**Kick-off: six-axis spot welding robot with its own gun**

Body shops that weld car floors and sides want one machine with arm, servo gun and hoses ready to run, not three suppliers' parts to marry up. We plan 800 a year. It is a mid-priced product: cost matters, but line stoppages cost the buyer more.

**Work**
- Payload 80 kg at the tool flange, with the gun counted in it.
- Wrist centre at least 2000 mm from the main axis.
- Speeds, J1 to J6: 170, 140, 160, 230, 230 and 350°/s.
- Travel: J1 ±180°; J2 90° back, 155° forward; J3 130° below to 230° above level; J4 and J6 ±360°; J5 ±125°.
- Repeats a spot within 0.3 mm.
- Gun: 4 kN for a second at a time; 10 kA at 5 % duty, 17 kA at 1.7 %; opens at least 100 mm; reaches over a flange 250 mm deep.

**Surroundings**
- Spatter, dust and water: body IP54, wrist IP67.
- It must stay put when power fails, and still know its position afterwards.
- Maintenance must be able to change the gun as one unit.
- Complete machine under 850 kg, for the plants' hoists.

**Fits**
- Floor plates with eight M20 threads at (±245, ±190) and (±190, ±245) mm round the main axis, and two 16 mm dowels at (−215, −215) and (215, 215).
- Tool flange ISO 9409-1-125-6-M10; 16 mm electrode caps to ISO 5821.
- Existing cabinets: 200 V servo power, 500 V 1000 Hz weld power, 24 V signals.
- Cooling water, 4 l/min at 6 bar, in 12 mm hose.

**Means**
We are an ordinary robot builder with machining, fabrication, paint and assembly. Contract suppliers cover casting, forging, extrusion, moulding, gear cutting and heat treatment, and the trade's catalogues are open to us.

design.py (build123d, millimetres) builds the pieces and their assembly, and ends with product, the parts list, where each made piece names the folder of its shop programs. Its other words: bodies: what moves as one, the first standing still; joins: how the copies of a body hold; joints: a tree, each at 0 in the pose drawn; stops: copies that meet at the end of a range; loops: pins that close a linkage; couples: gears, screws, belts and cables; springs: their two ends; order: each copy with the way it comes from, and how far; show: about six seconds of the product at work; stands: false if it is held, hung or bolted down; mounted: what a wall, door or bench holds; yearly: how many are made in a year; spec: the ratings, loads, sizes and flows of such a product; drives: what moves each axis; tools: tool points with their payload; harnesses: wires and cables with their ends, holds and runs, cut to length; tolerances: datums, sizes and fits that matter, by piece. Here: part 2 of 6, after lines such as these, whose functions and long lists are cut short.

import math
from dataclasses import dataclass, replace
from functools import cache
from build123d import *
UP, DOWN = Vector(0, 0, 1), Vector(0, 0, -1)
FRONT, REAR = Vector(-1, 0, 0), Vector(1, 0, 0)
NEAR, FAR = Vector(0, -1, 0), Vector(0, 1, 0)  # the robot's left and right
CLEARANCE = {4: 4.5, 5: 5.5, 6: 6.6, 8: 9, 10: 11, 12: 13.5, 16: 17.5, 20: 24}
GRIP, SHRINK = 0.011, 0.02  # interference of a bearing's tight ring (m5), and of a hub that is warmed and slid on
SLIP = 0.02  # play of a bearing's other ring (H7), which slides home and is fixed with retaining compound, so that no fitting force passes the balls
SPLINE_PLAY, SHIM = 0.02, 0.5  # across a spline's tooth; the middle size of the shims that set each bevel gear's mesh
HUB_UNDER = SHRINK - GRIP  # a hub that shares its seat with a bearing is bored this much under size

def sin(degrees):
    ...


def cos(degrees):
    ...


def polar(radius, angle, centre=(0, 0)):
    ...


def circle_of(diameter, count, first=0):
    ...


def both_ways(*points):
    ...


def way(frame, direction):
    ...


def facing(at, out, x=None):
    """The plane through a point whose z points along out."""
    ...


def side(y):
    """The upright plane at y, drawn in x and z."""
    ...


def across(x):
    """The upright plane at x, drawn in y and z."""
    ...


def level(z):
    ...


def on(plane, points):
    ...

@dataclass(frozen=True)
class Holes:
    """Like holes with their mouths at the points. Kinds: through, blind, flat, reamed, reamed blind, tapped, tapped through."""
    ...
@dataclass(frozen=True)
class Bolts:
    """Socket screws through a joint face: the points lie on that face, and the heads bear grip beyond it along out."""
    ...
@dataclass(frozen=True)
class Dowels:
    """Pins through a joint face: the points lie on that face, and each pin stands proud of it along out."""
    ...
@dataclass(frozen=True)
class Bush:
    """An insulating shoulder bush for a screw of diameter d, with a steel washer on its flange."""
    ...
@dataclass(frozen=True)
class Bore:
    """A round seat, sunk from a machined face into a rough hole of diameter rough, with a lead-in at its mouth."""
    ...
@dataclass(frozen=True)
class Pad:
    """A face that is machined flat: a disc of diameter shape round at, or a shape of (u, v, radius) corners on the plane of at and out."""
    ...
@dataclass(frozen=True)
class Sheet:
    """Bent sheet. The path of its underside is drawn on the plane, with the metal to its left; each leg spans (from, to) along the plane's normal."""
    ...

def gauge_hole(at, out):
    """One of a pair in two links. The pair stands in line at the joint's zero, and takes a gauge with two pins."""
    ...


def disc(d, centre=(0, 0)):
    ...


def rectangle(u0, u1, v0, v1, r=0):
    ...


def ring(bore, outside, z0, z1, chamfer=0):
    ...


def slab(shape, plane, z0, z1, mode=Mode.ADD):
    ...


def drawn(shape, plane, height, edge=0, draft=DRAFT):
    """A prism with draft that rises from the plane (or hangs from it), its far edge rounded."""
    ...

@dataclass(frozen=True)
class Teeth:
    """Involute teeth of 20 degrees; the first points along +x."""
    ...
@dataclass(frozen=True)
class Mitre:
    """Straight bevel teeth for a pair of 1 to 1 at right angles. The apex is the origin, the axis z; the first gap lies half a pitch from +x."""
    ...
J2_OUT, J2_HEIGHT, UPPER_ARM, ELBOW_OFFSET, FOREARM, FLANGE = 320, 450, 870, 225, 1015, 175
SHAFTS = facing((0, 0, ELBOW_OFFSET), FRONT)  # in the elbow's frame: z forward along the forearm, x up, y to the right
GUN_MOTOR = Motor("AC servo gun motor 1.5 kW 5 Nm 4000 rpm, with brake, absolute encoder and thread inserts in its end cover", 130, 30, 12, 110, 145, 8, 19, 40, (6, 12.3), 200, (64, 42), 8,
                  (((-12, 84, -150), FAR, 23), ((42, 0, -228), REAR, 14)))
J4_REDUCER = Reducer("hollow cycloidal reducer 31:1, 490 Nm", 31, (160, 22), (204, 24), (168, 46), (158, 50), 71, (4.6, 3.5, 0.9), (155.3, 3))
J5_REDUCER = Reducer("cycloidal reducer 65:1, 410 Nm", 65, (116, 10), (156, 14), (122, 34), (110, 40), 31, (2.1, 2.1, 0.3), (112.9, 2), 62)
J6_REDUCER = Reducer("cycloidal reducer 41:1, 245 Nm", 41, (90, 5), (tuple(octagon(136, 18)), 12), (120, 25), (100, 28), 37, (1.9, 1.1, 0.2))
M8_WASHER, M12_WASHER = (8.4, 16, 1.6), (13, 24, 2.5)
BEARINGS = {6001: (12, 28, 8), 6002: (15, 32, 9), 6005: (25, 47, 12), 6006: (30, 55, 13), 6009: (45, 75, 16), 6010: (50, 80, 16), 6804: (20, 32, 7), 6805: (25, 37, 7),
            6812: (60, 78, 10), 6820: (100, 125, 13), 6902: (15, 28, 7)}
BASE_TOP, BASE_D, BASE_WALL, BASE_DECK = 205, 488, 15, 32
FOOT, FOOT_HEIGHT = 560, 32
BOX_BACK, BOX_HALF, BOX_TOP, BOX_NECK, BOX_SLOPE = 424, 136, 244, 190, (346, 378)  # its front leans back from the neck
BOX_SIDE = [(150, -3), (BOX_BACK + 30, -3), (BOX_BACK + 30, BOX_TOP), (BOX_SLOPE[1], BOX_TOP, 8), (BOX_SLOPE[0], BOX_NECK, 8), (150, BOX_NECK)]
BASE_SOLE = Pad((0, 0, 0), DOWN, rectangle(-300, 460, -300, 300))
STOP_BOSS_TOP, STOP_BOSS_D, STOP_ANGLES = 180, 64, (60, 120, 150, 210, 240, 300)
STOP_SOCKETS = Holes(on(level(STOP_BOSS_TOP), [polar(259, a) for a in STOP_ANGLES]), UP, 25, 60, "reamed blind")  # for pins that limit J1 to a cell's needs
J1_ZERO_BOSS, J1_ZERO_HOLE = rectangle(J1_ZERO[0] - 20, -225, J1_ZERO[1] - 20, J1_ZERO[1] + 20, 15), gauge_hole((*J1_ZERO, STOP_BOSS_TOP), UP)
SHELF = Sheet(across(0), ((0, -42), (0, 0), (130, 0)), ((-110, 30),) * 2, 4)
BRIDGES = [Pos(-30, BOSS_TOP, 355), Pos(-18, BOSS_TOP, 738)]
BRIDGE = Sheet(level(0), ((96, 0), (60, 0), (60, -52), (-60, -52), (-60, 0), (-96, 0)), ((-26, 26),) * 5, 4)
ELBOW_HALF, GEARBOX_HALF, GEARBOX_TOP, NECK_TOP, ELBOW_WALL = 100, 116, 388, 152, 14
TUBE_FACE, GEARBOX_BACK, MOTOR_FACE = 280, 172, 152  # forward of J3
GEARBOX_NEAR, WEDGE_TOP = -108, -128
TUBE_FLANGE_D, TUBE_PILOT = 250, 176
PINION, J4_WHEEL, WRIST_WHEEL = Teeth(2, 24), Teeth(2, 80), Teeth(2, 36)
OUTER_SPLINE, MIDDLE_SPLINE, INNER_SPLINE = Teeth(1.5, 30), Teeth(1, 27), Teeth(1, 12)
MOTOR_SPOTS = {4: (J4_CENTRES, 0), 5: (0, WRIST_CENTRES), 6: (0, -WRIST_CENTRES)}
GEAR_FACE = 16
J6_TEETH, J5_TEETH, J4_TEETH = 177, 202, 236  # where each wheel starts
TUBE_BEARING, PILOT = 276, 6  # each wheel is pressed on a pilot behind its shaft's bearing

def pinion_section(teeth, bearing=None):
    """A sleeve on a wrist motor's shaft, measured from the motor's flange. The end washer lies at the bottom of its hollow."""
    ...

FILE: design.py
# The long J4 pinion runs at its toothed end on a bearing, which sits on a pin in the housing
PINION_SECTIONS = {6: pinion_section(J6_TEETH), 5: pinion_section(J5_TEETH), 4: pinion_section(J4_TEETH, BEARINGS[6001])}
PINION_PIN = (12, 35)
PINION_PIN_HOLE = Holes(on(SHAFTS.offset(TUBE_FACE), [MOTOR_SPOTS[4]]), FRONT, PINION_PIN[0], TUBE_FACE - J4_TEETH - GEAR_FACE - 5, "reamed")
# Three lip seals (shaft, outside, width) keep the gear room's grease out of the forearm and the gaps between the shafts
FOREARM_SEAL, J4_GEAR_SEAL, J5_GEAR_SEAL = (55, 72, 8), (38, 62, 7), (20, 35, 7)
J4_GEAR = [(J4_GEAR_SEAL[1], J4_TEETH - 8, 0.5), (72, J4_TEETH - 8, 1), (72, J4_TEETH), (J4_WHEEL.tip, J4_TEETH), (J4_WHEEL.tip, J4_TEETH + GEAR_FACE), (68, J4_TEETH + GEAR_FACE),
           (68, TUBE_BEARING - 8, 1), (59, TUBE_BEARING - 8), (59, TUBE_BEARING, 0.5), (50 - HUB_UNDER, TUBE_BEARING, 0.5), (50 - HUB_UNDER, TUBE_BEARING - PILOT - 1),
           (OUTER_SPLINE.minor, TUBE_BEARING - PILOT - 1), (OUTER_SPLINE.minor, J4_TEETH + 13), (55 + SLIP, J4_TEETH + 13), (55 + SLIP, J4_TEETH, 0.5), (J4_GEAR_SEAL[1], J4_TEETH)]
J5_GEAR = [(J5_GEAR_SEAL[1], J5_TEETH - 7.5, 0.5), (44, J5_TEETH - 7.5, 1), (44, J5_TEETH), (WRIST_WHEEL.tip, J5_TEETH), (WRIST_WHEEL.tip, J5_TEETH + GEAR_FACE),
           (J4_GEAR_SEAL[0], J5_TEETH + GEAR_FACE), (J4_GEAR_SEAL[0], J4_TEETH, 1), (30 - HUB_UNDER, J4_TEETH, 0.5), (30 - HUB_UNDER, J4_TEETH - PILOT - 1),
           (MIDDLE_SPLINE.minor, J4_TEETH - PILOT - 1), (MIDDLE_SPLINE.minor, J5_TEETH + 9), (32 + SLIP, J5_TEETH + 9), (32 + SLIP, J5_TEETH, 0.5), (J5_GEAR_SEAL[1], J5_TEETH)]
J6_GEAR = [(INNER_SPLINE.minor, GEARBOX_BACK - 7, 0.5), (20 + GRIP, GEARBOX_BACK - 7, 0.5), (20 + GRIP, GEARBOX_BACK), (23.5, GEARBOX_BACK), (23.5, J6_TEETH), (WRIST_WHEEL.tip, J6_TEETH),
           (WRIST_WHEEL.tip, J6_TEETH + GEAR_FACE), (J5_GEAR_SEAL[0], J6_TEETH + GEAR_FACE), (J5_GEAR_SEAL[0], J5_TEETH, 0.5), (15 - HUB_UNDER, J5_TEETH, 0.5),
           (15 - HUB_UNDER, J5_TEETH - PILOT - 1), (INNER_SPLINE.minor, J5_TEETH - PILOT - 1)]


@dataclass(frozen=True)
class Shaft:
    """A drive shaft from bar or tube: at each end a spline with a neck for the hob's run-out, and a bearing seat in front of the rear one."""
    outside: float
    bore: float
    spline: Teeth
    start: float
    seat: tuple  # diameter, from, to
    end: float
    neck: float = 10
    engaged: float = 26
    nose: float = 0  # a pilot behind the front spline
    land: float = 0  # for a lip seal, before the bearing seat

    @property
    def splines(self):
        return (self.start, self.seat[1] - PILOT - self.neck), (self.end - self.engaged, self.end)

    @property
    def section(self):
        (a, b), (c, d), tip, low, (seat, s0, s1) = *self.splines, self.spline.tip, self.spline.root - 0.3, self.seat
        front = [(self.outside, c - self.neck - PILOT), (self.nose + GRIP, c - self.neck - PILOT), (self.nose + GRIP, c - self.neck, 0.4)] if self.nose else [(self.outside, c - self.neck, 0.4)]
        shoulder = [(self.land, s1, 0.5), (self.land, s1 + 14), (self.outside, s1 + 14)] if self.land else [(self.outside, s1)]
        return [(self.bore, a), (tip, a, 0.8), (tip, b), (low, b), (low, s0 - PILOT), (seat + GRIP, s0 - PILOT, 0.4), (seat + GRIP, s1), *shoulder, *front,
                (low, c - self.neck), (low, c), (tip, c), (tip, d, 0.8), (self.bore, d)]


TUBE_END = 770
OUTER_SHAFT = Shaft(56, 35, OUTER_SPLINE, J4_TEETH + 13.5, (50, TUBE_BEARING, TUBE_BEARING + 16), TUBE_END + 14, neck=13, nose=50, land=FOREARM_SEAL[0])
MIDDLE_SHAFT = Shaft(32, 19, MIDDLE_SPLINE, J5_TEETH + 9.5, (30, J4_TEETH, J4_TEETH + 13), FOREARM - 168)
INNER_SHAFT = Shaft(17, 0, INNER_SPLINE, GEARBOX_BACK, (15, J5_TEETH, J5_TEETH + 9), FOREARM - 18, engaged=28)

# ---------------------------------------------------------------- forearm

TUBE_D, TUBE_WALL, BELL_D = 122, 9, 204
FOREARM_OUTSIDE = [(103, TUBE_FACE + 10), (103, TUBE_FACE + 19), (84, 322, 60), (TUBE_D / 2, 366, 50), (TUBE_D / 2, 694, 20), (BELL_D / 2, 747, 8), (BELL_D / 2, TUBE_END + 8)]
SCREW_RELIEF = 202  # the flange is faced from here outward
FOREARM_INSIDE = [(74, TUBE_END + 6), (74, 742, 8), (TUBE_D / 2 - TUBE_WALL, 700, 20), (TUBE_D / 2 - TUBE_WALL, 362, 30), (68, 326, 8), (68, 306, 8), (33, 306), (33, TUBE_BEARING - 6)]
FOREARM_SEAL_SEAT = TUBE_BEARING + 17 + FOREARM_SEAL[2]
FOREARM_REAR = [(TUBE_FLANGE_D, TUBE_FACE + 22), (TUBE_FLANGE_D, TUBE_FACE, 1), (TUBE_PILOT - 0.04, TUBE_FACE), (TUBE_PILOT - 0.04, TUBE_BEARING - 3, 1),
                (80 + SLIP, TUBE_BEARING - 3, 1), (80 + SLIP, TUBE_BEARING + 16), (FOREARM_SEAL[1], TUBE_BEARING + 16, 0.5), (FOREARM_SEAL[1], FOREARM_SEAL_SEAT), (60, FOREARM_SEAL_SEAT)]
FOREARM_FRONT = [(BELL_D + 10, TUBE_END), (J4_REDUCER.pilot[0], TUBE_END, 1), (J4_REDUCER.pilot[0], TUBE_END - 24), (140, TUBE_END - 24)]
FOREARM_BOSSES, BOSS_HEIGHT = (412, 586), 84
FOREARM_SPARES = Holes(tuple(Vector(BOSS_HEIGHT, 0, z) for z in FOREARM_BOSSES), REAR, 8, 14, "tapped")
FOREARM_SEATS = FOREARM_SPARES.seats(18, 1.5)
FOREARM_BLANK = Bolts(FOREARM_SPARES.at[:1], REAR, 8, 10, 0)
J4_SEAT = Pos(0, 0, TUBE_END)
J4_CASE_BOLTS = Bolts(on(level(TUBE_END), circle_of(186, 12, 15)), UP, 8, 40, J4_REDUCER.flange[1])
J4_PORTS = [Holes((Vector(*polar(J4_REDUCER.flange[0] / 2, a), 12),), Vector(*polar(1, a)), 6, 34, "tapped through") for a in (120, 300)]
BELL_GAUGE = gauge_hole((0, -BELL_D / 2, TUBE_END - 10), NEAR)

# ---------------------------------------------------------------- wrist, from its centre

WRIST_BACK = FOREARM - TUBE_END - J4_REDUCER.output[1]
WRIST_FLANGE, NECK, BARREL = (186, 28), (100, 88), 96
J5_SEAT_Y, CASE_IN, CASE_OUT, COVER_OUT = 64, -54, -100, -112
BIG_MITRE, SMALL_MITRE, IDLER = Mitre(2.5, 26, 9), Mitre(2.5, 16, 7.5), Teeth(2, 23)
CROSS_SHAFT = 2 * IDLER.module * IDLER.count
J4_OUTPUT_ANGLES = (0, *(s * a for a in (66, 82, 114, 130, 146) for s in (-1, 1)))  # where a straight driver passes the spigot and the J5 flange
J4_OUTPUT_BOLTS = Bolts(on(across(WRIST_BACK), [polar(71, a) for a in J4_OUTPUT_ANGLES]), FRONT, 8, 40, WRIST_FLANGE[1] - 1)
WRIST_BACK_FACE = Pad((WRIST_BACK, 0, 0), REAR, 200, 6, hole=70)
WRIST_SCREW_FACE = Pad((WRIST_BACK - J4_OUTPUT_BOLTS.grip, 0, 0), FRONT, 200, 6, keep=124)
CARTRIDGE = (85, WRIST_BACK - 24)  # the two bearings of the J5 pinion
GEAR_WAY, GEAR_CORE, PINION_ROOM = 71, 66, 76  # the bevel gears pass bored lands, and the pinion turns in a wide cored room
CARTRIDGE_BORE = Bore(WRIST_BACK_FACE.at, REAR, 75 + SLIP, WRIST_BACK - CARTRIDGE[0], rough=GEAR_CORE)
CARTRIDGE_LAND = Bore((CARTRIDGE[0], 0, 0), REAR, GEAR_WAY, 6, rough=GEAR_CORE, lead=0)
J5_SEAT = facing((0, J5_SEAT_Y, 0), FAR).location
J5_FACE = Pad(J5_SEAT.position, FAR, 170, 5, hole=GEAR_CORE)
J5_PILOT = Bore(J5_SEAT.position, FAR, J5_REDUCER.pilot[0], J5_REDUCER.pilot[1], rough=GEAR_CORE, lead=0.5)
J5_BEARING = 38
J5_BORE = Bore((0, J5_SEAT_Y - J5_REDUCER.pilot[1], 0), FAR, 75 + SLIP, J5_SEAT_Y - J5_REDUCER.pilot[1] - J5_BEARING, rough=GEAR_CORE, lead=0.5)
J5_ROOM = Bore((0, J5_BEARING, 0), FAR, GEAR_WAY, 16, rough=GEAR_CORE, lead=0)
J5_CASE_BOLTS = Bolts(on(Plane.XY, circle_of(139, 12, 15)), UP, 6, 25, J5_REDUCER.flange[1]).placed(J5_SEAT)
TILT_SEAL = (65, 80, 7)
TILT_BEARING = CASE_IN - TILT_SEAL[2]
SPIGOT = [Pad((0, TILT_BEARING - 10, 0), NEAR, 84, 4, hole=33), Pad((0, TILT_BEARING, 0), NEAR, 104, 10, keep=60 - SLIP), Pad((0, -NECK[0] / 2, 0), NEAR, 110, -TILT_BEARING - NECK[0] / 2, keep=TILT_SEAL[0])]
MITRE_BACK, MITRE_END = 25, 49
MITRE_BORE = Bore(SPIGOT[0].at, NEAR, 47 + SLIP, 10 - TILT_BEARING - MITRE_BACK, rough=35, lead=0.5)
MITRE_ROOM = Bore((0, -MITRE_BACK, 0), NEAR, 45, 8, rough=MITRE_BORE.rough, lead=0)
WRIST_GREASE = [Holes((Vector(0, -8, BARREL / 2 + 1),), UP, 6, 17, "tapped through"), Holes((Vector(40, 20, -NECK[1] / 2),), DOWN, 6, 15, "tapped through")]
WRIST_GAUGES = [*(gauge_hole((WRIST_BACK - 12, *polar(WRIST_FLANGE[0] / 2, a)), (0, *polar(1, a))) for a in (120, 180)), gauge_hole((0, J5_SEAT_Y - 10, J5_REDUCER.flange[0] / 2), UP)]
NECK_PADS = [facing((100, 0, s * NECK[1] / 2), UP * s).location for s in (-1, 1)]
NECK_PAD_SHAPE, NECK_PAD_T, NECK_PAD_SINK = rectangle(-24, 22, -31, 31, 3), 5, 8.96  # J5's stops: the tilt housing meets them before the tool flange can reach the wrist body
NECK_PAD_BOLTS = Bolts(on(Plane.XY, [(-12, -23), (-12, 23)]), UP, 4, 12, NECK_PAD_T)
SMALL_MITRE_SECTION = [(INNER_SPLINE.minor, SMALL_MITRE.corner(1, True)[1], 0.5), SMALL_MITRE.corner(1, True), SMALL_MITRE.corner(1), SMALL_MITRE.corner(-1.7), (28.5, SMALL_MITRE.corner(-1.7)[1]),
                       (28.5, MITRE_BACK - SHIM), (25 + GRIP, MITRE_BACK - SHIM), (25 + GRIP, MITRE_END, 0.5), (INNER_SPLINE.minor, MITRE_END, 0.5)]
BIG_MITRE_HEAD = [BIG_MITRE.corner(1, True), BIG_MITRE.corner(1), BIG_MITRE.corner(-1.7), (54, BIG_MITRE.corner(-1.7)[1])]
BIG_MITRE_NOSE = BIG_MITRE.corner(1, True)[1]
J5_PINION_END, NUT_SEAT, NUT = WRIST_BACK + 3, CARTRIDGE[1] + 16, (62, 10)
J5_PINION = [(37 + SLIP, BIG_MITRE_NOSE, 0.5), *BIG_MITRE_HEAD, (54, CARTRIDGE[0] - SHIM), (45 + GRIP, CARTRIDGE[0] - SHIM), (45 + GRIP, NUT_SEAT - 2), (42.6, NUT_SEAT - 2), (42.6, NUT_SEAT + 1), (45, NUT_SEAT + 1),
             (45, J5_PINION_END, 1), (MIDDLE_SPLINE.minor, J5_PINION_END, 1), (MIDDLE_SPLINE.minor, 166), (31, 166), (31, MITRE_BACK + 21), (37 + SLIP, MITRE_BACK + 21)]
J5_BEVEL = [(MIDDLE_SPLINE.minor, BIG_MITRE_NOSE, 0.5), *BIG_MITRE_HEAD, (54, J5_BEARING - SHIM), (45 + GRIP, J5_BEARING - SHIM), (45 + GRIP, J5_BEARING + 15.5, 0.5),
            (30, J5_BEARING + 15.5, 0.5), (30, J5_BEARING + 10), (MIDDLE_SPLINE.minor, J5_BEARING + 10)]
INNER_SPACER = [(45.1, CARTRIDGE[0] + 16, 0.5), (53, CARTRIDGE[0] + 16, 0.5), (53, CARTRIDGE[1], 0.5), (45.1, CARTRIDGE[1], 0.5)]
MITRE_SHIM, BEVEL_SHIM = (25.1, 28.5, SHIM), (45.1, 54, SHIM)
OUTER_SPACER = [(67, CARTRIDGE[0] + 16, 0.5), (74.9, CARTRIDGE[0] + 16, 0.5), (74.9, CARTRIDGE[1], 0.5), (67, CARTRIDGE[1], 0.5)]
SPUR_TEETH, CASE_FLOOR = (84, 98), -81  # outward from the wrist's middle plane
SPUR_SHAFT = [(0, 20), (INNER_SPLINE.tip, 20, 0.8), (INNER_SPLINE.tip, 40), (9.2, 40), (9.2, MITRE_END), (18, MITRE_END, 0.5), (18, SPUR_TEETH[0]), (IDLER.tip, SPUR_TEETH[0]), (IDLER.tip, SPUR_TEETH[1]),
              (19, SPUR_TEETH[1]), (19, -CASE_OUT), (15 + GRIP, -CASE_OUT), (15 + GRIP, 7 - CASE_OUT, 0.5), (0, 7 - CASE_OUT)]
IDLER_SHAFT = [(0, -CASE_FLOOR - 7), (15 + GRIP, -CASE_FLOOR - 7, 0.5), (15 + GRIP, -CASE_FLOOR), (19, -CASE_FLOOR), (19, SPUR_TEETH[0]), *SPUR_SHAFT[7:]]
SPUR_SPOTS = [(0, -k * CROSS_SHAFT / 2) for k in range(3)]

J6_SEAT_Z, BRIDGE_TOP, BRIDGE_END = -124, -82, J5_SEAT_Y + J5_REDUCER.output[1]
CASE_SHAPE = [(-49, 22, 20), (-26, 47, 20), (26, 47, 20), (49, 22, 20), (49, J6_SEAT_Z - 5), (-49, J6_SEAT_Z - 5)]
COVER_SHAPE = [(-47.5, 21.5, 19), (-25.5, 45.5, 19), (25.5, 45.5, 19), (47.5, 21.5, 19), (47.5, -108, 12), (36, J6_SEAT_Z, 12), (-36, J6_SEAT_Z, 12), (-47.5, -108, 12)]
BRIDGE_SHAPE = [(-31, BRIDGE_TOP, 8), (31, BRIDGE_TOP, 8), (69, -111, 6), (69, J6_SEAT_Z - 6), (-69, J6_SEAT_Z - 6), (-69, -111, 6)]
HUMP = 59  # round the cross shaft
J6_SEAT = facing((0, 0, J6_SEAT_Z), DOWN).location
J6_FACE = Pad(J6_SEAT.position, DOWN, rectangle(-80, 80, -115, 115), 8)
J6_PILOT = Bore(J6_SEAT.position, DOWN, J6_REDUCER.pilot[0], J6_REDUCER.pilot[1] + 1, lead=0.5)
J6_ROOM = Bore((0, 0, J6_SEAT_Z + J6_REDUCER.pilot[1] + 1), DOWN, 46, 18, lead=0)
J6_CASE_BOLTS = Bolts(on(Plane.XY, both_ways((55, 43), (36, 58))), UP, 6, 25, J6_REDUCER.flange[1]).placed(J6_SEAT)
GASKET = 0.5  # as squeezed
CASE_FACE = Pad((0, CASE_OUT + GASKET, 0), NEAR, rectangle(-55, 55, -135, 55), 3)
CASE_ROOM = Pad((0, CASE_FLOOR, 0), NEAR, rectangle(-27, 27, -CROSS_SHAFT - 27, 27, 26.9), CASE_FLOOR - CASE_OUT)
CASE_BORES = [Bore((0, CASE_FLOOR, 0), NEAR, 46, TILT_BEARING - 10 - CASE_FLOOR, lead=0), Bore((0, CASE_FLOOR, -CROSS_SHAFT / 2), NEAR, 28 + SLIP, 7, lead=0.5), Bore((0, CASE_FLOOR + 7, -CROSS_SHAFT / 2), NEAR, 23, 1, lead=0),
              Bore((0, CASE_FLOOR, -CROSS_SHAFT), NEAR, 47 + SLIP, -CASE_FLOOR - MITRE_BACK, lead=0.5), Bore((0, -MITRE_BACK, -CROSS_SHAFT), NEAR, 45, 22, lead=0)]
CASE_SEAL = Bore((0, CASE_IN, 0), FAR, TILT_SEAL[1], TILT_SEAL[2], lead=0.5)
CASE_BEARING = Bore((0, TILT_BEARING, 0), FAR, 78 - GRIP, 10, lead=0.5)
CASE_RELIEF = Bore((0, TILT_BEARING - 10, 0), FAR, 70, 1, lead=0)
J6_PORTS = [Holes((Vector(s * 68.4, -14, J6_SEAT_Z + 7),), REAR * s, 6, 6, "tapped", 1) for s in (-1, 1)]  # on the bridge's sides
J6_WAYS = [replace(port, d=5, depth=54, kind="through") for port in J6_PORTS]
BRIDGE_GAUGE = gauge_hole((68.4, 0, J6_SEAT_Z + 8), REAR)
BRIDGE_BOSS_D, BRIDGE_SPARES = 17, Holes(on(side(CASE_IN - 18), [(s * 58, J6_SEAT_Z + 10) for s in (-1, 1)]), NEAR, 6, 6, "tapped")
BRIDGE_FACE = Pad((0, BRIDGE_END, 0), FAR, rectangle(-75, 75, 75, 135), 3)
COVER_BOLTS = Bolts(on(side(CASE_OUT), [(s * x, z) for x, z in ((22, 33), (38, -44), (33, -113)) for s in (-1, 1)]), NEAR, 5, 20, 9)
COVER_DOWELS = Dowels(on(side(CASE_OUT), [(-38, 0), (38, -80)]), NEAR, 5, 14, 6)
COVER_SEATS = [Bore((x, CASE_OUT, z), FAR, 28 + SLIP, 7, lead=0.5) for x, z in SPUR_SPOTS]
COVER_RELIEFS = [Bore((x, CASE_OUT - 7, z), FAR, 23, 1, lead=0) for x, z in SPUR_SPOTS]
COVER_PLUG = Holes((Vector(0, COVER_OUT, -CROSS_SHAFT / 2),), NEAR, 6, 4, "tapped through")
LINK_T = 18
LINK_SHAPE = [(-58, 34, 40), (0, 68, 58), (58, 34, 40), (58, J6_SEAT_Z, 8), (-58, J6_SEAT_Z, 8)]
LINK_PILOT = Bore((0, BRIDGE_END, 0), NEAR, 50, 4, lead=0.5)
LINK_GAUGE = gauge_hole((-58, BRIDGE_END + 8, 0), FRONT)
LINK_BOLTS = Bolts(on(side(BRIDGE_END), [(x, -107) for x in (-27, -9, 9, 27)]), FAR, 8, 30, LINK_T - 4)
LINK_DOWELS = Dowels(on(side(BRIDGE_END), [(-45, -111), (45, -111)]), FAR, 10, 30, 15)
J5_OUTPUT_BOLTS = Bolts(on(side(BRIDGE_END), [polar(43, 90 + 120 * k + a) for k in range(3) for a in (-24, 0, 24)]), FAR, 8, 25, LINK_T - 4)

# The tool flange is ISO 9409-1-125-6-M10; its face is z = 0 of the gun's frame
FLANGE_T = FLANGE + J6_SEAT_Z - J6_REDUCER.output[1]
RECESS = 16  # the screws' heads leave 8 of it free for a tool's spigot
TOOL_FLANGE = [(80, 0, 0.5), (160, 0, 1), (160, FLANGE_T, 1), (40, FLANGE_T, 0.5), (40, RECESS), (80, RECESS)]
FLANGE_BOLTS = Bolts(on(level(FLANGE_T), circle_of(64, 8, 22.5)), DOWN, 8, 16, FLANGE_T - RECESS)
FLANGE_DOWEL = Dowels(on(level(FLANGE_T), [(32, 0)]), DOWN, 6, 14, FLANGE_T - RECESS)
FLANGE_DOWEL_HOLE = Holes(FLANGE_DOWEL.at, UP, FLANGE_DOWEL.d + 0.2, FLANGE_DOWEL.proud)  # the pilot centres the flange and its screws drive it; the dowel only clocks it
FLANGE_GAUGE = gauge_hole((80, 0, FLANGE_T / 2), REAR)
ADAPTER_HEAD = 48  # from the flange to the neck of the gun adapter
TOOL_BUSH = Bush(10, 13, 40, (22, 3), (10.5, 20, 2))
TOOL_BOLTS = Bolts(on(level(0), circle_of(125, 6)), DOWN, 10, 70, ADAPTER_HEAD + TOOL_BUSH.stack)
TOOL_DOWEL = Holes(on(level(0), [polar(62.5, 90)]), DOWN, 10, FLANGE_T, "reamed")

# ---------------------------------------------------------------- gun

DISC_T, ADAPTER_END, TOP_T = 6, -115, 25
INSULATING_DISC = [(70, 3), (79.9, 3, 0.5), (79.9, 0), (160, 0, 0.5), (160, -DISC_T, 0.5), (76, -DISC_T), (76, -3), (70, -3)]
GUN_PILOT = 72  # the gun comes off whole at the adapter's lower flange, where a spigot and a dowel locate it
ADAPTER = [(64, -3, 0.5), (75.9, -3, 0.5), (75.9, -DISC_T), (160, -DISC_T, 1), (160, -ADAPTER_HEAD, 3), (92, -ADAPTER_HEAD), (92, ADAPTER_END + 14), (160, ADAPTER_END + 14, 1), (160, ADAPTER_END, 1),
           (GUN_PILOT - 0.03, ADAPTER_END), (GUN_PILOT - 0.03, ADAPTER_END - 5, 1), (64, ADAPTER_END - 5, 0.5)]
DOWEL_BUSH = ring(10.03, 14.06, -DISC_T - 9, -DISC_T, 0.5)  # shut in between the adapter and the disc
ADAPTER_BOLTS = Bolts(on(level(ADAPTER_END), [polar(62, a) for a in (30, 150, 210, 330)]), UP, 12, 40, 14 + M12_WASHER[2])  # hexagon heads, for a spanner from the side
GUN_DOWEL = Dowels(on(level(ADAPTER_END), [polar(70, 15)]), UP, 8, 24, 12)
FRAME_IN, FRAME_T = 58, 12
TOP_SHAPE = rectangle(-78, 148, -FRAME_IN, FRAME_IN)
COUPLING_BLOCK = (46, 90, 34)  # spare air couplings for a tip cleaner; they shut themselves
COUPLING_BLOCK_AT = Pos(123, -12, ADAPTER_END)
COUPLING_BOLTS = Bolts(on(Plane.XY, [(0, -6), (0, 32)]), UP, 6, 40, COUPLING_BLOCK[2] - 7)
COUPLING_PORTS = Holes(on(side(-COUPLING_BLOCK[1] / 2), [(x, COUPLING_BLOCK[2] / 2) for x in (-11.5, 11.5)]), NEAR, 10, 10, "tapped", fine=1)
TOP_BORE = Bore((0, 0, ADAPTER_END), UP, GUN_PILOT, TOP_T + 1)
PIVOT, TRUNNION, ROD_PIN = (98, -414), (-107, -215), (286, -295)
OPENING, SPARE_OPENING = 13.5, 2  # the jaw shuts on new caps at OPENING; the screw has 10 mm of stroke left for worn ones
SIDE_SHAPE = [(-45, ADAPTER_END, 5), (150, ADAPTER_END, 5), (158, -239, 60), (184, -301, 60), (308, -415, 20), (308, -464, 8), (56, -464, 42), (32, -366, 40), (-76, -280, 40), (-148, -255, 35), (-148, -168, 40), (-52, -160, 12)]
SIDE_WINDOWS = [[(-14, -288, 10), (-20, -205, 10), (0, -181, 10), (58, -194, 14), (78, -292, 10), (12, -300, 10)], [(85, -194, 10), (131, -186, 10), (156, -300, 10), (101, -306, 10)],
                [(150, -374, 10), (182, -328, 10), (288, -428, 12), (196, -432, 10)]]


def both_sides(points, d, length):
    return [Bolts(on(side(s * FRAME_IN), points), FAR * s, d, length, FRAME_T) for s in (-1, 1)]


TOP_BOLTS = both_sides([(x, ADAPTER_END - TOP_T / 2) for x in (-22, 22, 90, 132)], 8, 30)
TOP_DOWELS = [Dowels(on(side(s * FRAME_IN), [(x, ADAPTER_END - TOP_T / 2) for x in (0, 111)]), FAR * s, 8, 24, FRAME_T) for s in (-1, 1)]
# The gun's three joints run dry on hardened pins, in steel-backed PTFE bushes to ISO 3547 (bore, outside, length, and a flange)
PIN_BUSH, PIVOT_BUSH, JOURNAL, PIVOT_JOURNAL = (20, 23, 20), (30, 34, 26, (42, 2)), 19.96, 29.95
CASE_HALF = 50  # of the screw unit
TRUNNION_SECTION = [(0, CASE_HALF - 19.5), (JOURNAL, CASE_HALF - 19.5, 1), (JOURNAL, CASE_HALF + 0.2), (24.97, CASE_HALF + 0.2, 0.5), (24.97, FRAME_IN + FRAME_T),
                    (54, FRAME_IN + FRAME_T, 0.5), (54, FRAME_IN + FRAME_T + 7, 1), (0, FRAME_IN + FRAME_T + 7)]
TRUNNION_BOLTS = Bolts(on(level(FRAME_IN + FRAME_T), circle_of(39, 3)), UP, 5, 12, 2)
TRUNNIONS = [facing((TRUNNION[0], 0, TRUNNION[1]), out).location for out in (NEAR, FAR)]
LEVER_IN, LEVER_T = 40, 15
LEVER_SHAPE = [(-146, -434, 4), (-136, -355, 6), (150, -362, 60), (232, -340, 30), (262, -262, 26), (322, -272, 26), (322, -356, 20), (287, -392, 30), (178, -418, 40), (135, -458, 36), (27, -458, 10)]
PIVOT_AT, ROD_AT = (facing((x, 0, z), NEAR).location for x, z in (PIVOT, ROD_PIN))
PIVOT_NUT, ROD_NUT = (20, 30, 18, 24), (16, 24, 14.8, 19.6)  # thread, flats, hexagon and whole height; each seats on its pin's shoulder and leaves the joint free
PIVOT_PIN = [(0, -100), (20, -100, 1.5), (20, -76), (17.7, -76), (17.7, -73), (20, -73), (20, -70), (PIVOT_JOURNAL, -70, 1), (PIVOT_JOURNAL, 70), (54, 70, 0.5), (54, 77, 2), (28, 77), (28, 80, 1), (0, 80)]
PIVOT_DOWEL = Dowels(on(level(FRAME_IN + FRAME_T), [(0, 21)]), UP, 5, 12, 3)  # under the pin's head, which it keeps from turning
SLEEVE_END = FRAME_IN - PIVOT_BUSH[3][1] - 0.2
PIVOT_SLEEVE = [(PIVOT_BUSH[1], -SLEEVE_END, 0.5), (46.03, -SLEEVE_END, 0.5), (46.03, -LEVER_IN), (54, -LEVER_IN), (54, LEVER_IN), (46.03, LEVER_IN), (46.03, SLEEVE_END, 0.5), (PIVOT_BUSH[1], SLEEVE_END, 0.5)]
ROD_PIN_SECTION = [(0, -81), (16, -81, 1), (16, -61), (13, -61), (13, -58), (16, -58), (16, -55), (JOURNAL, -55, 0.5), (JOURNAL, 55), (28, 55), (28, 60, 1), (0, 60)]
ROD_PIN_DIMPLES = Holes(tuple(Vector(JOURNAL / 2, 0, s * (LEVER_IN + LEVER_T / 2)) for s in (1, -1)), REAR, 4.2, 2.5, "blind")  # for a dog screw in each lever plate
ROD_PIN_SCREW = (6, 25)
STROKE_LINE = Vector(ROD_PIN[0] - TRUNNION[0], 0, ROD_PIN[1] - TRUNNION[1])
ACTUATOR = facing((TRUNNION[0], 0, TRUNNION[1]), STROKE_LINE, STROKE_LINE.cross(FAR).normalized()).location  # z along the rod, x up
ACTUATOR_BACK, ACTUATOR_BODY, ACTUATOR_NECK, ACTUATOR_NOSE = -135, 45, 200, 310
GUN_MOTOR_SEAT = ACTUATOR * Pos(0, 0, ACTUATOR_BACK)
GUN_MOTOR_BOLTS = GUN_MOTOR.bolts(Pos(0, 0, ACTUATOR_BACK), 25)
MOTOR_PLUG = facing(*GUN_MOTOR.sockets[0][:2], (sin(20), 0, cos(20))).location  # in the motor's frame; its cable leaves toward +x
MOTOR_PLUG_EXIT = (88, 0, 26)
MOTOR_END = -GUN_MOTOR.length - GUN_MOTOR.cap[1] / 3  # the face of its end cover
GUARD_BLOCK, GUARD_BLOCK_T, GUARD_ROD_D = rectangle(-12, 44, 34, 68, 4), 36, 10
GUARD_BLOCK_BOLTS = Bolts(on(level(MOTOR_END), [(-2, 41), (32, 41)]), DOWN, 5, 40, GUARD_BLOCK_T - 3)
GUARD_ROD = [(2, 53, -240), (58, 53, -240, 20), (178, 53, -206, 15), (184, 15, -222, 15), (110, 15, -232, 15), (110, -28, -232)]  # a hoop; the hoses are tied to its end
GUARD_ROD_SEAT = Holes((Vector(GUARD_BLOCK[1][0], *GUARD_ROD[0][1:]),), REAR, 10.2, GUARD_BLOCK[1][0] - GUARD_ROD[0][0] + 1, "blind")
GUARD_ROD_DIMPLE = Holes((Vector(18, GUARD_ROD[0][1] + GUARD_ROD_D / 2, GUARD_ROD[0][2]),), FAR, 4.2, 2.5, "blind")  # the screw's point clocks the rod
GUARD_ROD_TAP, GUARD_ROD_SCREW = Holes((Vector(18, GUARD_BLOCK[2][1], GUARD_ROD[0][2]),), FAR, 6, 11, "tapped through"), (6, 12)
SPINDLE_BORE = GUN_MOTOR.shaft + 0.02
HUB_SCREW, HUB_SCREW_LENGTH = Holes((Vector(0, 22, ACTUATOR_BACK + 16),), FAR, 6, 13.5, "tapped through"), 8


@dataclass(frozen=True)
class Jaw:
    """A copper arm. Its origin is the mouth of the shank's socket, z runs to its root, and its broad shoulder lies toward outer."""
    end: tuple
    slant: float
    length: float
    outer: int
    holder_half: float
    tip: tuple  # the face of its electrode, in the gun's frame
    aim: float  # where the electrode points, from +x toward +z
    far_port: float  # z of the water port in its back

    @property
    def frame(self):
        return Pos(self.end[0], 0, self.end[1]) * Rot(0, -self.slant, 0)

    def sided(self, corners):
        return [(self.outer * x, self.length + z, *r) for x, z, *r in corners]

    @property
    def shape(self):
        return self.sided([(-32, -self.length, 3), (32, -self.length, 3), (34, -105, 12), (78, -62, 6), (78, 0, 3), (-60, 0, 3), (-60, -55, 6), (-34, -85, 12)])

    @property
    def pocket(self):
        return Pad((0, 8 - JAW_HALF, 0), NEAR, self.sided([(-21, JAW_POCKET - self.length, 7), (21, JAW_POCKET - self.length, 7), (23, -100, 12), (67, -57, 7), (67, -36, 7), (-24, -36, 7)]), 8)

    @property
    def back_pockets(self):
        """They keep the gun within the wrist's rated moment: a long one behind the front pocket, and a deep one that straddles the waterways"""
        step, deepest = JAW_POCKET - JAW_WEB, 2 * JAW_HALF - JAW_WEB
        start = step - 20 - self.length
        long = self.sided([(-HOLLOW_HALF, start, 9), (HOLLOW_HALF, start, 9), (HOLLOW_HALF, -96, 12), (70, -53, 9), (70, -HOLLOW_END, 9), (-HOLLOW_HALF, -HOLLOW_END, 9)])
        flank = [(HOLLOW_HALF, step, 9), (HOLLOW_HALF, HOLLOW_START, 6.5), (WATER_RIB, HOLLOW_START, 6.5), (WATER_RIB, self.inlet + WATER_RIB, 6.5)]
        deep = flank + [(-x, z, r) for x, z, r in flank[::-1]]
        return [Pad((0, JAW_HALF - depth, 0), FAR, [(x, -z, r) for x, z, r in shape], depth) for shape, depth in ((long, deepest - self.pocket.stock), (deep, deepest))]

    @property
    def bolts(self):
        """They draw the arm sideways against the holder's cheek."""
        return Bolts(on(side(JAW_HALF + INSULATION), self.sided([(x, -19) for x in JAW_BOLT_ROW])), NEAR, 8, 60, 2 * JAW_HALF + INSULATION + ARM_BUSH.stack)

    @property
    def clearance(self):
        return Holes(tuple(Vector(p.X, -JAW_HALF, p.Z) for p in self.bolts.at), NEAR, ARM_BUSH.hole, 2 * JAW_HALF)

    @property
    def slit(self):
        """The path of the saw that opens the socket toward the arm's inner side: x, and z at its end"""
        return -self.outer * (SLIT_SAW[0] / 2 + 4), 12

    @property
    def clamp_bolts(self):
        """They draw the slit shut, so that the socket grips the shank and passes the current all round"""
        return Bolts(on(side(-SLIT_SAW[1] / 2), [(-self.outer * 17, z) for z in (7, 18, 29)]), FAR, 6, 30, JAW_HALF + SLIT_SAW[1] / 2)

    @property
    def root_bolts(self):
        """Tightened to 25 kN each, they keep the arm's root shut against the moment of the electrode force"""
        return Bolts(on(side(0), self.sided([(x, 0) for x in ROOT_BOLT_ROW])), UP, 12, 55, INSULATION + HOLDER_T + ROOT_BUSH.stack)

    @property
    def root_clearance(self):
        return Holes(tuple(p + UP * (INSULATION + HOLDER_T) for p in self.root_bolts.at), UP, ROOT_BUSH.hole, HOLDER_T)

    @property
    def holder(self):
        """The section in y and z of the block that carries the arm."""
        h, low, back = self.holder_half, self.length + INSULATION, JAW_HALF + INSULATION
        return [(-h, low), (back, low), (back, self.length - 36), (h, self.length - 36), (h, low + HOLDER_T), (-h, low + HOLDER_T)]

    def holder_bolts(self, grip):
        return [Bolts(on(side(s * self.holder_half), self.sided([(x, HOLDER_ROW) for x in (14, 42, 70)])), FAR * s, 8, 30, grip) for s in (-1, 1)]

    def holder_dowels(self, grip):
        """They pass the same moment on to the plates"""
        return [Dowels(on(side(s * self.holder_half), self.sided([(x, HOLDER_ROW) for x in (-38, 56)])), FAR * s, 12, 30, grip) for s in (-1, 1)]

    @property
    def ports(self):
        return [Holes((Vector(0, s * JAW_HALF, z),), FAR * s, 10, 13, "tapped through", fine=1) for s, z in ((-1, PORT_Z), (1, self.far_port))]

    @property
    def cross_ways(self):
        return [Holes(port.at, port.out, 9, JAW_HALF + 3, "flat") for port in self.ports]

    @property
    def inlet(self):
        return max(PORT_Z, self.far_port)

    @property
    def waterways(self):
        """The way back from the shank to the lower port, and the seat of the cooling tube, which the upper port feeds"""
        floor, outlet = Vector(0, 0, SOCKET_DEPTH), min(PORT_Z, self.far_port)
        return Holes((floor,), DOWN, 10, outlet + 3 - SOCKET_DEPTH, "blind"), Holes((floor,), DOWN, COOLING_TUBE[0] - 0.1, self.inlet - SOCKET_DEPTH, "blind")

    @property
    def electrode(self):
        """The cap's face in the arm's frame, z pointing out of it."""
        return self.frame.inverse() * facing((self.tip[0], 0, self.tip[1]), (cos(self.aim), 0, sin(self.aim)), FAR).location

    @property
    def shank(self):
        """Start, corner and end of the shank's centre line."""
        face, out = self.electrode.position, way(self.electrode, UP)
        return Vector(0, 0, SOCKET_DEPTH), face - out * (face.X / out.X), face - out * (CAP_LENGTH + COLLAR)

    @property
    def adapter_seat(self):
        return Holes((self.shank[2],), way(self.electrode, UP), ADAPTER_STEM[0], ADAPTER_STEM[1] + 2, "reamed blind")


JAW_HALF, JAW_WEB, JAW_POCKET, INSULATION, SOCKET_DEPTH, HOSE = 18, 5, 160, 2, 34, 12
HOLLOW_HALF, HOLLOW_START, HOLLOW_END, WATER_RIB = 26, 54, 38, 12  # an arm's back is left solid at its socket, at its root and round its waterways
SLIT_SAW = (80, 2)
HOLDER_SPAN, HOLDER_T, HOLDER_ROW, JAW_BOLT_ROW, ROOT_BOLT_ROW = (-52, 82), 30, 19, (10, 36, 62), (-33, -6)
ARM_BUSH, ROOT_BUSH = Bush(8, 11, 2 * JAW_HALF - 2, (18, 2), M8_WASHER), Bush(12, 15, HOLDER_T, (26, 3), M12_WASHER)
SHANK, SHANK_BEND, CAP_LENGTH, COLLAR, ADAPTER_STEM = (20, 5), 30, 23, 12, (12, 12)
TIP_REACH, TIP_ANGLE, TIP_AIM = 506, 3.5, 12
FIXED_JAW = Jaw((253, -857), 4.5, 392, 1, FRAME_IN, polar(TIP_REACH, TIP_ANGLE - 90, PIVOT), 180 + TIP_AIM, 45)
MOVING_JAW = Jaw((-82, -870), -5, 424, -1, LEVER_IN, polar(TIP_REACH, TIP_ANGLE - 90 - OPENING, PIVOT), TIP_AIM - OPENING, 87)
JAWS = (FIXED_JAW, MOVING_JAW)
PORT_Z = 66
SHANK_SOCKET = Bore((0, 0, 0), DOWN, SHANK[0] + 0.02, SOCKET_DEPTH, lead=0.5)

SHANK_SEAL, COOLING_TUBE = (12, 2), (6, 4)  # the tube carries the water to the inside of the cap
SHANK_SEAL_SEAT = Bore((0, 0, SOCKET_DEPTH), DOWN, SHANK_SEAL[0] + 2 * SHANK_SEAL[1], 0.8 * SHANK_SEAL[1], lead=0)
SHANK_SCREW, SHANK_SCREW_LENGTH = Holes((Vector(0, -JAW_HALF, 28),), NEAR, 8, 10, "tapped through"), 10
SHANK_DIMPLE = Holes((Vector(0, -SHANK[0] / 2, SHANK_SCREW.at[0].Z),), NEAR, 5.6, 1.5, "blind")  # the screw's point clocks the shank, and keeps it on its seal
PORT_DISC = [(10.5, 0), (50, 0, 0.5), (50, 4, 1), (10.5, 4)]
# The caps are ISO 5821 type B, 16 across, on a 1:10 taper of 12
STEM_END = -CAP_LENGTH - COLLAR - ADAPTER_STEM[1]
CAP_ADAPTER = [(8, STEM_END), (ADAPTER_STEM[0] + 0.035, STEM_END, 0.5), (ADAPTER_STEM[0] + 0.035, -CAP_LENGTH - COLLAR),
               (18, -CAP_LENGTH - COLLAR, 0.5), (18, -CAP_LENGTH - 2, 1), (12.2, -CAP_LENGTH - 2), (11.2, -CAP_LENGTH + 8), (8, -CAP_LENGTH + 8)]
FLOW_SWITCH, FLOW_SWITCH_BELOW = (26, 104, 18), 163
FLOW_BOLTS = Bolts(on(Plane.XY, [(-8, -40), (8, 8)]), UP, 4, 25, FLOW_SWITCH[2])
FLOW_SWITCHES = [facing((0, 8 - JAW_HALF, jaw.length - FLOW_SWITCH_BELOW), NEAR).location for jaw in JAWS]
TRANSFORMER = (10, 160, -375, -135, 106)  # x, x, z, z and depth
TRANSFORMER_BOLTS = Bolts(on(side(FRAME_IN + FRAME_T), [(22, -158), (140, -158), (62, -335), (140, -335)]), FAR, 8, 110, TRANSFORMER[4] - 7)
TERMINAL_BOX = (35, 135, 92, 172, 52)  # x, x, y, y and height
TRANSFORMER_PORTS = [Holes((Vector(x, 128, -318),), out, 10, 13, "tapped through", fine=1) for x, out in ((TRANSFORMER[1], REAR), (TRANSFORMER[0], FRONT))]
# One lug feeds the shunt to the moving arm. The other feeds the fixed arm: by the arm bus, a rod under the pivot, the strap across the near face, and a stud
LUG_X, LUG_Y, LUG_Z, BAR = (120, 45), 124, -400, 8
LUG_BOLTS = [Bolts(on(side(LUG_Y), [(x - 12, LUG_Z), (x + 12, LUG_Z)]), FAR, 8, 20, BAR) for x in LUG_X]
SHUNT_BUS = Sheet(across(0), ((LUG_Y, -382), (LUG_Y, -468), (-JAW_HALF, -468)), ((84, 145), (84, 128)), BAR)
SHUNT_BUS_SHAPE = [(95, -382, 4), (145, -382, 4), (145, -418, 8), (128, -440, 8), (128, -500), (84, -500), (84, -436, 8), (95, -418, 8)]
BUS_ROD, BUS_STUD, BUS_ROD_D = (72, -503), (176, -485), 28
ARM_BUS_SHAPE = [(20, -382, 4), (70, -382, 4), (72, -478, 20), (90, -494, 12), (84, -522, 12), (48, -516, 12), (20, -420, 20)]
LINK_STRAP_Y, LINK_STRAP_T = -62, 10
LINK_STRAP = [(26, -492, 4), (76, -476, 120), (146, -467, 160), (202, -468, 4), (202, -500, 4), (150, -500, 120), (92, -516, 60), (38, -523, 4)]
LINK_STRAP_BOLT = Bolts(on(side(LINK_STRAP_Y), [BUS_ROD]), NEAR, 10, 30, LINK_STRAP_T)
ARM_BUS_BOLT = Bolts(on(side(LUG_Y), [BUS_ROD]), FAR, 10, 30, BAR)
BUS_STUD_BOLT = Bolts(on(side(-JAW_HALF), [BUS_STUD]), NEAR, 10, 75, LINK_STRAP_T - JAW_HALF - LINK_STRAP_Y)
BUS_ROD_AT, BUS_STUD_AT = (facing((x, LINK_STRAP_Y, z), FAR).location for x, z in (BUS_ROD, BUS_STUD))
BUS_ROD_SECTION, BUS_STUD_SECTION = ring(0, BUS_ROD_D, 0, LUG_Y - LINK_STRAP_Y, 0.5), ring(CLEARANCE[10], BUS_ROD_D, 0, -JAW_HALF - LINK_STRAP_Y, 0.5)
BUS_ROD_TAPS = [bolt.within(BUS_ROD_AT).tapped() for bolt in (LINK_STRAP_BOLT, ARM_BUS_BOLT)]
SHUNT_T, SHUNT_SEAT = 12, -468 - BAR
SHUNT_LOOP = (156, -338, 65)  # its reach in x and z, and its outer radius
SHUNT_BOLTS = Bolts(on(level(SHUNT_SEAT), [(96, 0), (117, 0)]), DOWN, 8, 20, SHUNT_T)
SHUNT_JAW_BOLTS = Bolts(on(across(60), [(y, MOVING_JAW.length - 40) for y in (-9, 9)]), REAR, 8, 25, SHUNT_T)
HOSE_CLIP, HOSE_CLIP_BORE = Pos(62, -FRAME_IN - FRAME_T, -335), (-25, 16, 26)  # x, height and diameter
HOSE_CLIP_BOLTS = Bolts((Vector(0, 0, 0),), NEAR, 8, 16, 5)

# ---------------------------------------------------------------- dress pack

CONDUIT, GUN_LINES, CLAMP_FOOT = 55.5, 34.5, 52
SLEEVE, BOOT = 39, 77  # the arm's own harness, and the loose boot over its bend at the elbow


def clamp_bolts(sheet):
    """In a clamp's frame: z toward its trumpet, its foot at -x."""
    return Bolts(on(across(-CLAMP_FOOT), [(0, -15), (0, 15)]), FRONT, 6, 14, sheet.t)


@dataclass(frozen=True)
class Post:
    """An angle on a bridge, which holds a clamp off the upper arm: the conduit then bends in gentle loops, out of the arm's plane, to the ends of J2 and J3"""
    clamp: tuple  # from the middle of the bridge's top
    turn: float  # about the bridge's normal
    trumpet: Vector

    @property
    def frame(self):
        return BRIDGE_SEAT * Rot(0, self.turn, 0)

    @property
    def sheet(self):
        (x, y, z), t = self.clamp, POST_T
        return Sheet(level(0), ((32, 0), (x - CLAMP_FOOT - t, 0), (x - CLAMP_FOOT - t, y - 30)), ((-30, 30), (min(z, 0) - 30, 30)), t)

    @property
    def shape(self):
        """Of its upright, in y and z."""
        _, y, z = self.clamp
        return [(1, -30), (1, 30), (-24, 30), (y + 24, z + 30, 20), (y - 30, z + 30, 12), (y - 30, z - 30, 12), (y + 24, z - 30, 20), (-24, -30)] if z else rectangle(y - 30, 12, -30, 30, 12)

    @property
    def seat(self):
        return facing(self.clamp, self.trumpet, REAR).location


CLAMP_TAPS = clamp_bolts(SHELF).tapped(through=14)
TURRET_CLAMP = facing((0, -SHELF.t - CLAMP_FOOT, -18), (-cos(12), 0, -sin(12)), NEAR).location
BRIDGE_SEAT = Pos(0, BRIDGE.path[2][1] - BRIDGE.t, 0)
POST_T, POST_BOLTS = 6, Bolts(on(side(0), both_ways((20, 12))), FAR, 6, 10, BRIDGE.t)  # from under the bridge
ARM_POSTS = [Post((-27, -185, 0), 12, Vector(0, -sin(33), -cos(33))), Post((-19, -135, -12), -8, Vector(0, sin(12), cos(12)))]
ARM_POST_PLACES = [bridge * post.frame for bridge, post in zip(BRIDGES, ARM_POSTS)]
ELBOW_POST_AT = Pos(-297, 3, GEARBOX_TOP) * Rot(0, 0, 69)  # x from the post along its foot
ELBOW_POST = Sheet(side(0), ((0, 98), (0, 0), (62, 0)), ((-24, 66),) * 2, 5)
ELBOW_POST_SHAPE = [(24, -1), (24, 98, 8), (-24, 98, 14), (-66, 24, 14), (-66, -1)]
ELBOW_POST_BOLTS = Bolts(on(Plane.XY, [(26, -32), (26, -54), (50, -43)]), UP, 8, 18, ELBOW_POST.t)
ELBOW_CLAMP = ELBOW_POST_AT * facing((-CLAMP_FOOT, 0, 70), (0, -cos(30), sin(30)), FRONT).location
HARNESS_ARM_AT = Pos(-206, WEDGE_TOP, 284) * Rot(0, 38, 0)  # x along its foot; all of it stays inside the upper arm's sweep
HARNESS_ARM = Sheet(across(0), ((0, -24), (0, 24), (-17, 24), (-17, 100), (44, 100)), ((-24, 113), *((55, 113),) * 3), 3)
HARNESS_ARM_BOLTS = Bolts(on(side(0), [(0, 0), (28, -2)]), NEAR, 8, 16, HARNESS_ARM.t)
HARNESS_TIE = (92, HARNESS_ARM.path[2][0] + SLEEVE / 2, 64)
HARNESS_ARM_HOLES = [Holes(on(side(-HARNESS_ARM.t), [(84, -4)]), NEAR, 9, HARNESS_ARM.t),
                     Holes(on(side(HARNESS_ARM.path[2][0] - HARNESS_ARM.t), [(HARNESS_TIE[0], HARNESS_TIE[2] + z) for z in (-18, 18)]), NEAR, 8, HARNESS_ARM.t)]
LIP_TOP = HARNESS_ARM.path[-1][1] + HARNESS_ARM.t
LEAD_BRACKET = Sheet(across(0), ((8, LIP_TOP), (50, LIP_TOP), (50, 210)), ((76, 113), (76, 150)), 3)  # with two holes for the user's own lines
LEAD_BRACKET_SHAPE = [(76, LIP_TOP - 1), (113, LIP_TOP - 1), (113, 140, 4), (148, 170, 5), (118, 206, 5), (84, 178, 5), (96, 156, 6), (76, 130, 6)]
LEAD_BRACKET_BOLTS = Bolts(on(level(LIP_TOP), [(85, 24), (104, 24)]), UP, 4, 6, LEAD_BRACKET.t)
LEAD_BRACKET_HOLES = Holes(on(side(LEAD_BRACKET.path[1][0]), [(108, 182), (126, 164)]), FAR, 6, LEAD_BRACKET.t)
HARNESS_POST = Sheet(side(0), ((-232, GEARBOX_TOP), (-192, GEARBOX_TOP), (-192, 505)), ((14, 56), (14, 56)), 5)  # it keeps the boot off the conduit's clamp
HARNESS_POST_BOLTS = Bolts(on(level(GEARBOX_TOP), [(-220, -25), (-220, -45)]), UP, 6, 16, HARNESS_POST.t)
RETRACTOR = facing((0, 68, 478), FRONT, UP).location  # z forward
RETRACTOR_ENDS, RETRACTOR_D, RETRACTOR_FEET = (-250, 530), 76, (-190, 440)
COLLAR_ENDS, RETRACTOR_STROKE = (RETRACTOR_ENDS[0] + 40, RETRACTOR_ENDS[0] + 70), 500
RAIL_T = 6
RAIL_UNDER = RETRACTOR.position.Z - CLAMP_FOOT - RAIL_T
RAIL = Sheet(across(0), ((22, 352), (22, RAIL_UNDER), (GEARBOX_HALF, RAIL_UNDER), (GEARBOX_HALF, 215)), ((-478, -356), (-478, 215), (-478, 215)), RAIL_T)
RAIL_RELIEF = [(-490, 392), (-300, 392, 30), (-276, 340, 20), (-276, 200), (-490, 200)], [(225, 385), (-120, 385, 40), (-176, 320, 30), (-176, 200), (225, 200)]
RAIL_BOLTS = Bolts(on(side(GEARBOX_HALF), [(x, z) for x in (-250, -200) for z in (235, 295)]), FAR, 8, 18, RAIL.t)
RETRACTOR_BOLTS = Bolts(tuple(p + UP * z for z in RETRACTOR_FEET for p in CLAMP_TAPS.at), FRONT, 6, 14, RAIL.t)
RAIL_TIE, RAIL_TIE_RISE = (-205, 345), 40
BOOT_TIE = -40
RAIL_TIE_HOLES = [Holes(on(side(GEARBOX_HALF + RAIL.t), [polar(20, RAIL_TIE_RISE + a, RAIL_TIE) for a in (-90, 90)]), FAR, 8, RAIL.t),
                  Holes(on(level(RAIL_UNDER + RAIL.t), [(BOOT_TIE, RAIL.path[0][0] + 18)]), UP, 8, RAIL.t)]
# The outrigger's clamp aims the rear loop out sideways, so that it lies flat
OUTRIGGER_SHAPE = rectangle(10, 74, 80, 262, 8)
OUTRIGGER_BOLTS = Bolts(on(level(RAIL_UNDER + RAIL.t), [(x, 92) for x in (24, 60)]), UP, 6, 12, RAIL.t)
SIDE_CLAMP = facing((42, 232, RAIL_UNDER + RAIL.t - CLAMP_FOOT), (cos(82), sin(82), 0), DOWN).location
# The wrist conduit ends on the tilt housing's far side, and so takes J4 and J5 only. Its clamp's trumpet opens near J5's axis, so that J5 draws little length
TILT_POST_AT = Pos(30, BRIDGE_END + LINK_T, -76) * Rot(0, -58, 0)
TILT_POST = Sheet(across(0), ((0, 42), (0, 0), (100, 0)), ((-22, 22), (-32, 32)), 6)
TILT_POST_SHAPE = [(-22, -1), (22, -1), (22, 36, 20), (32, 84, 8), (10, 100, 8), (-32, 72, 8), (-22, 36, 20)]
TILT_POST_BOLTS = Bolts(on(side(0), [(-11, 29), (11, 29)]), FAR, 8, 18, TILT_POST.t)
TILT_CLAMP = facing((0, 72, TILT_POST.t + CLAMP_FOOT), (cos(45), sin(45), 0), UP).location
GUN_CLAMP = facing((-240, 30, 0), (cos(55), sin(55), 0), UP).location
GUN_POST = Sheet(across(0), ((FRAME_IN + FRAME_T + 8, -282), (FRAME_IN + FRAME_T + 8, -CLAMP_FOOT), (0, -CLAMP_FOOT)), ((-270, -20), (-270, -210)), 8)
GUN_POST_SHAPE = [(-24, -156, 6), (-30, -282, 8), (-70, -282, 8), (-74, -184, 20), (-270, -150, 40), (-270, 0), (-210, 0), (-210, -108, 20), (-50, -138, 20)]
GUN_POST_BOLTS = Bolts(on(side(FRAME_IN + FRAME_T), [(-50, -178), (-50, -264)]), FAR, 10, 20, GUN_POST.t)

# ---------------------------------------------------------------- castings, as they leave the sand and as machined


@cache
def base_outside():
    sole = level(-BASE_SOLE.stock)
    with BuildPart() as box:
        add(drawn(rectangle(140, BOX_BACK + 45, -BOX_HALF, BOX_HALF), sole, BOX_TOP + 9, draft=2))
        slab(BOX_SIDE, side(0), -2 * BOX_HALF, 2 * BOX_HALF, Mode.INTERSECT)
        fillet([e for e in box.edges() if abs(e.center().Y) > BOX_HALF / 2 and e.center().Z > BOX_NECK - 1], 6)
    with BuildPart() as casting:
        add(drawn(rectangle(-FOOT / 2, FOOT / 2, -FOOT / 2, FOOT / 2, 45), sole, FOOT_HEIGHT + 3, 5, 3))
        add(drawn(disc(BASE_D + 16), sole, BASE_TOP + 6, 6, 2))
        add(box.part)
        split(bisect_by=across(BOX_BACK), keep=Keep.BOTTOM)
        add([drawn(boss, sole, STOP_BOSS_TOP + 3, 3, 2) for boss in (J1_ZERO_BOSS, *(disc(STOP_BOSS_D, (p.X, p.Y)) for p in STOP_SOCKETS.at))])
    return casting.part
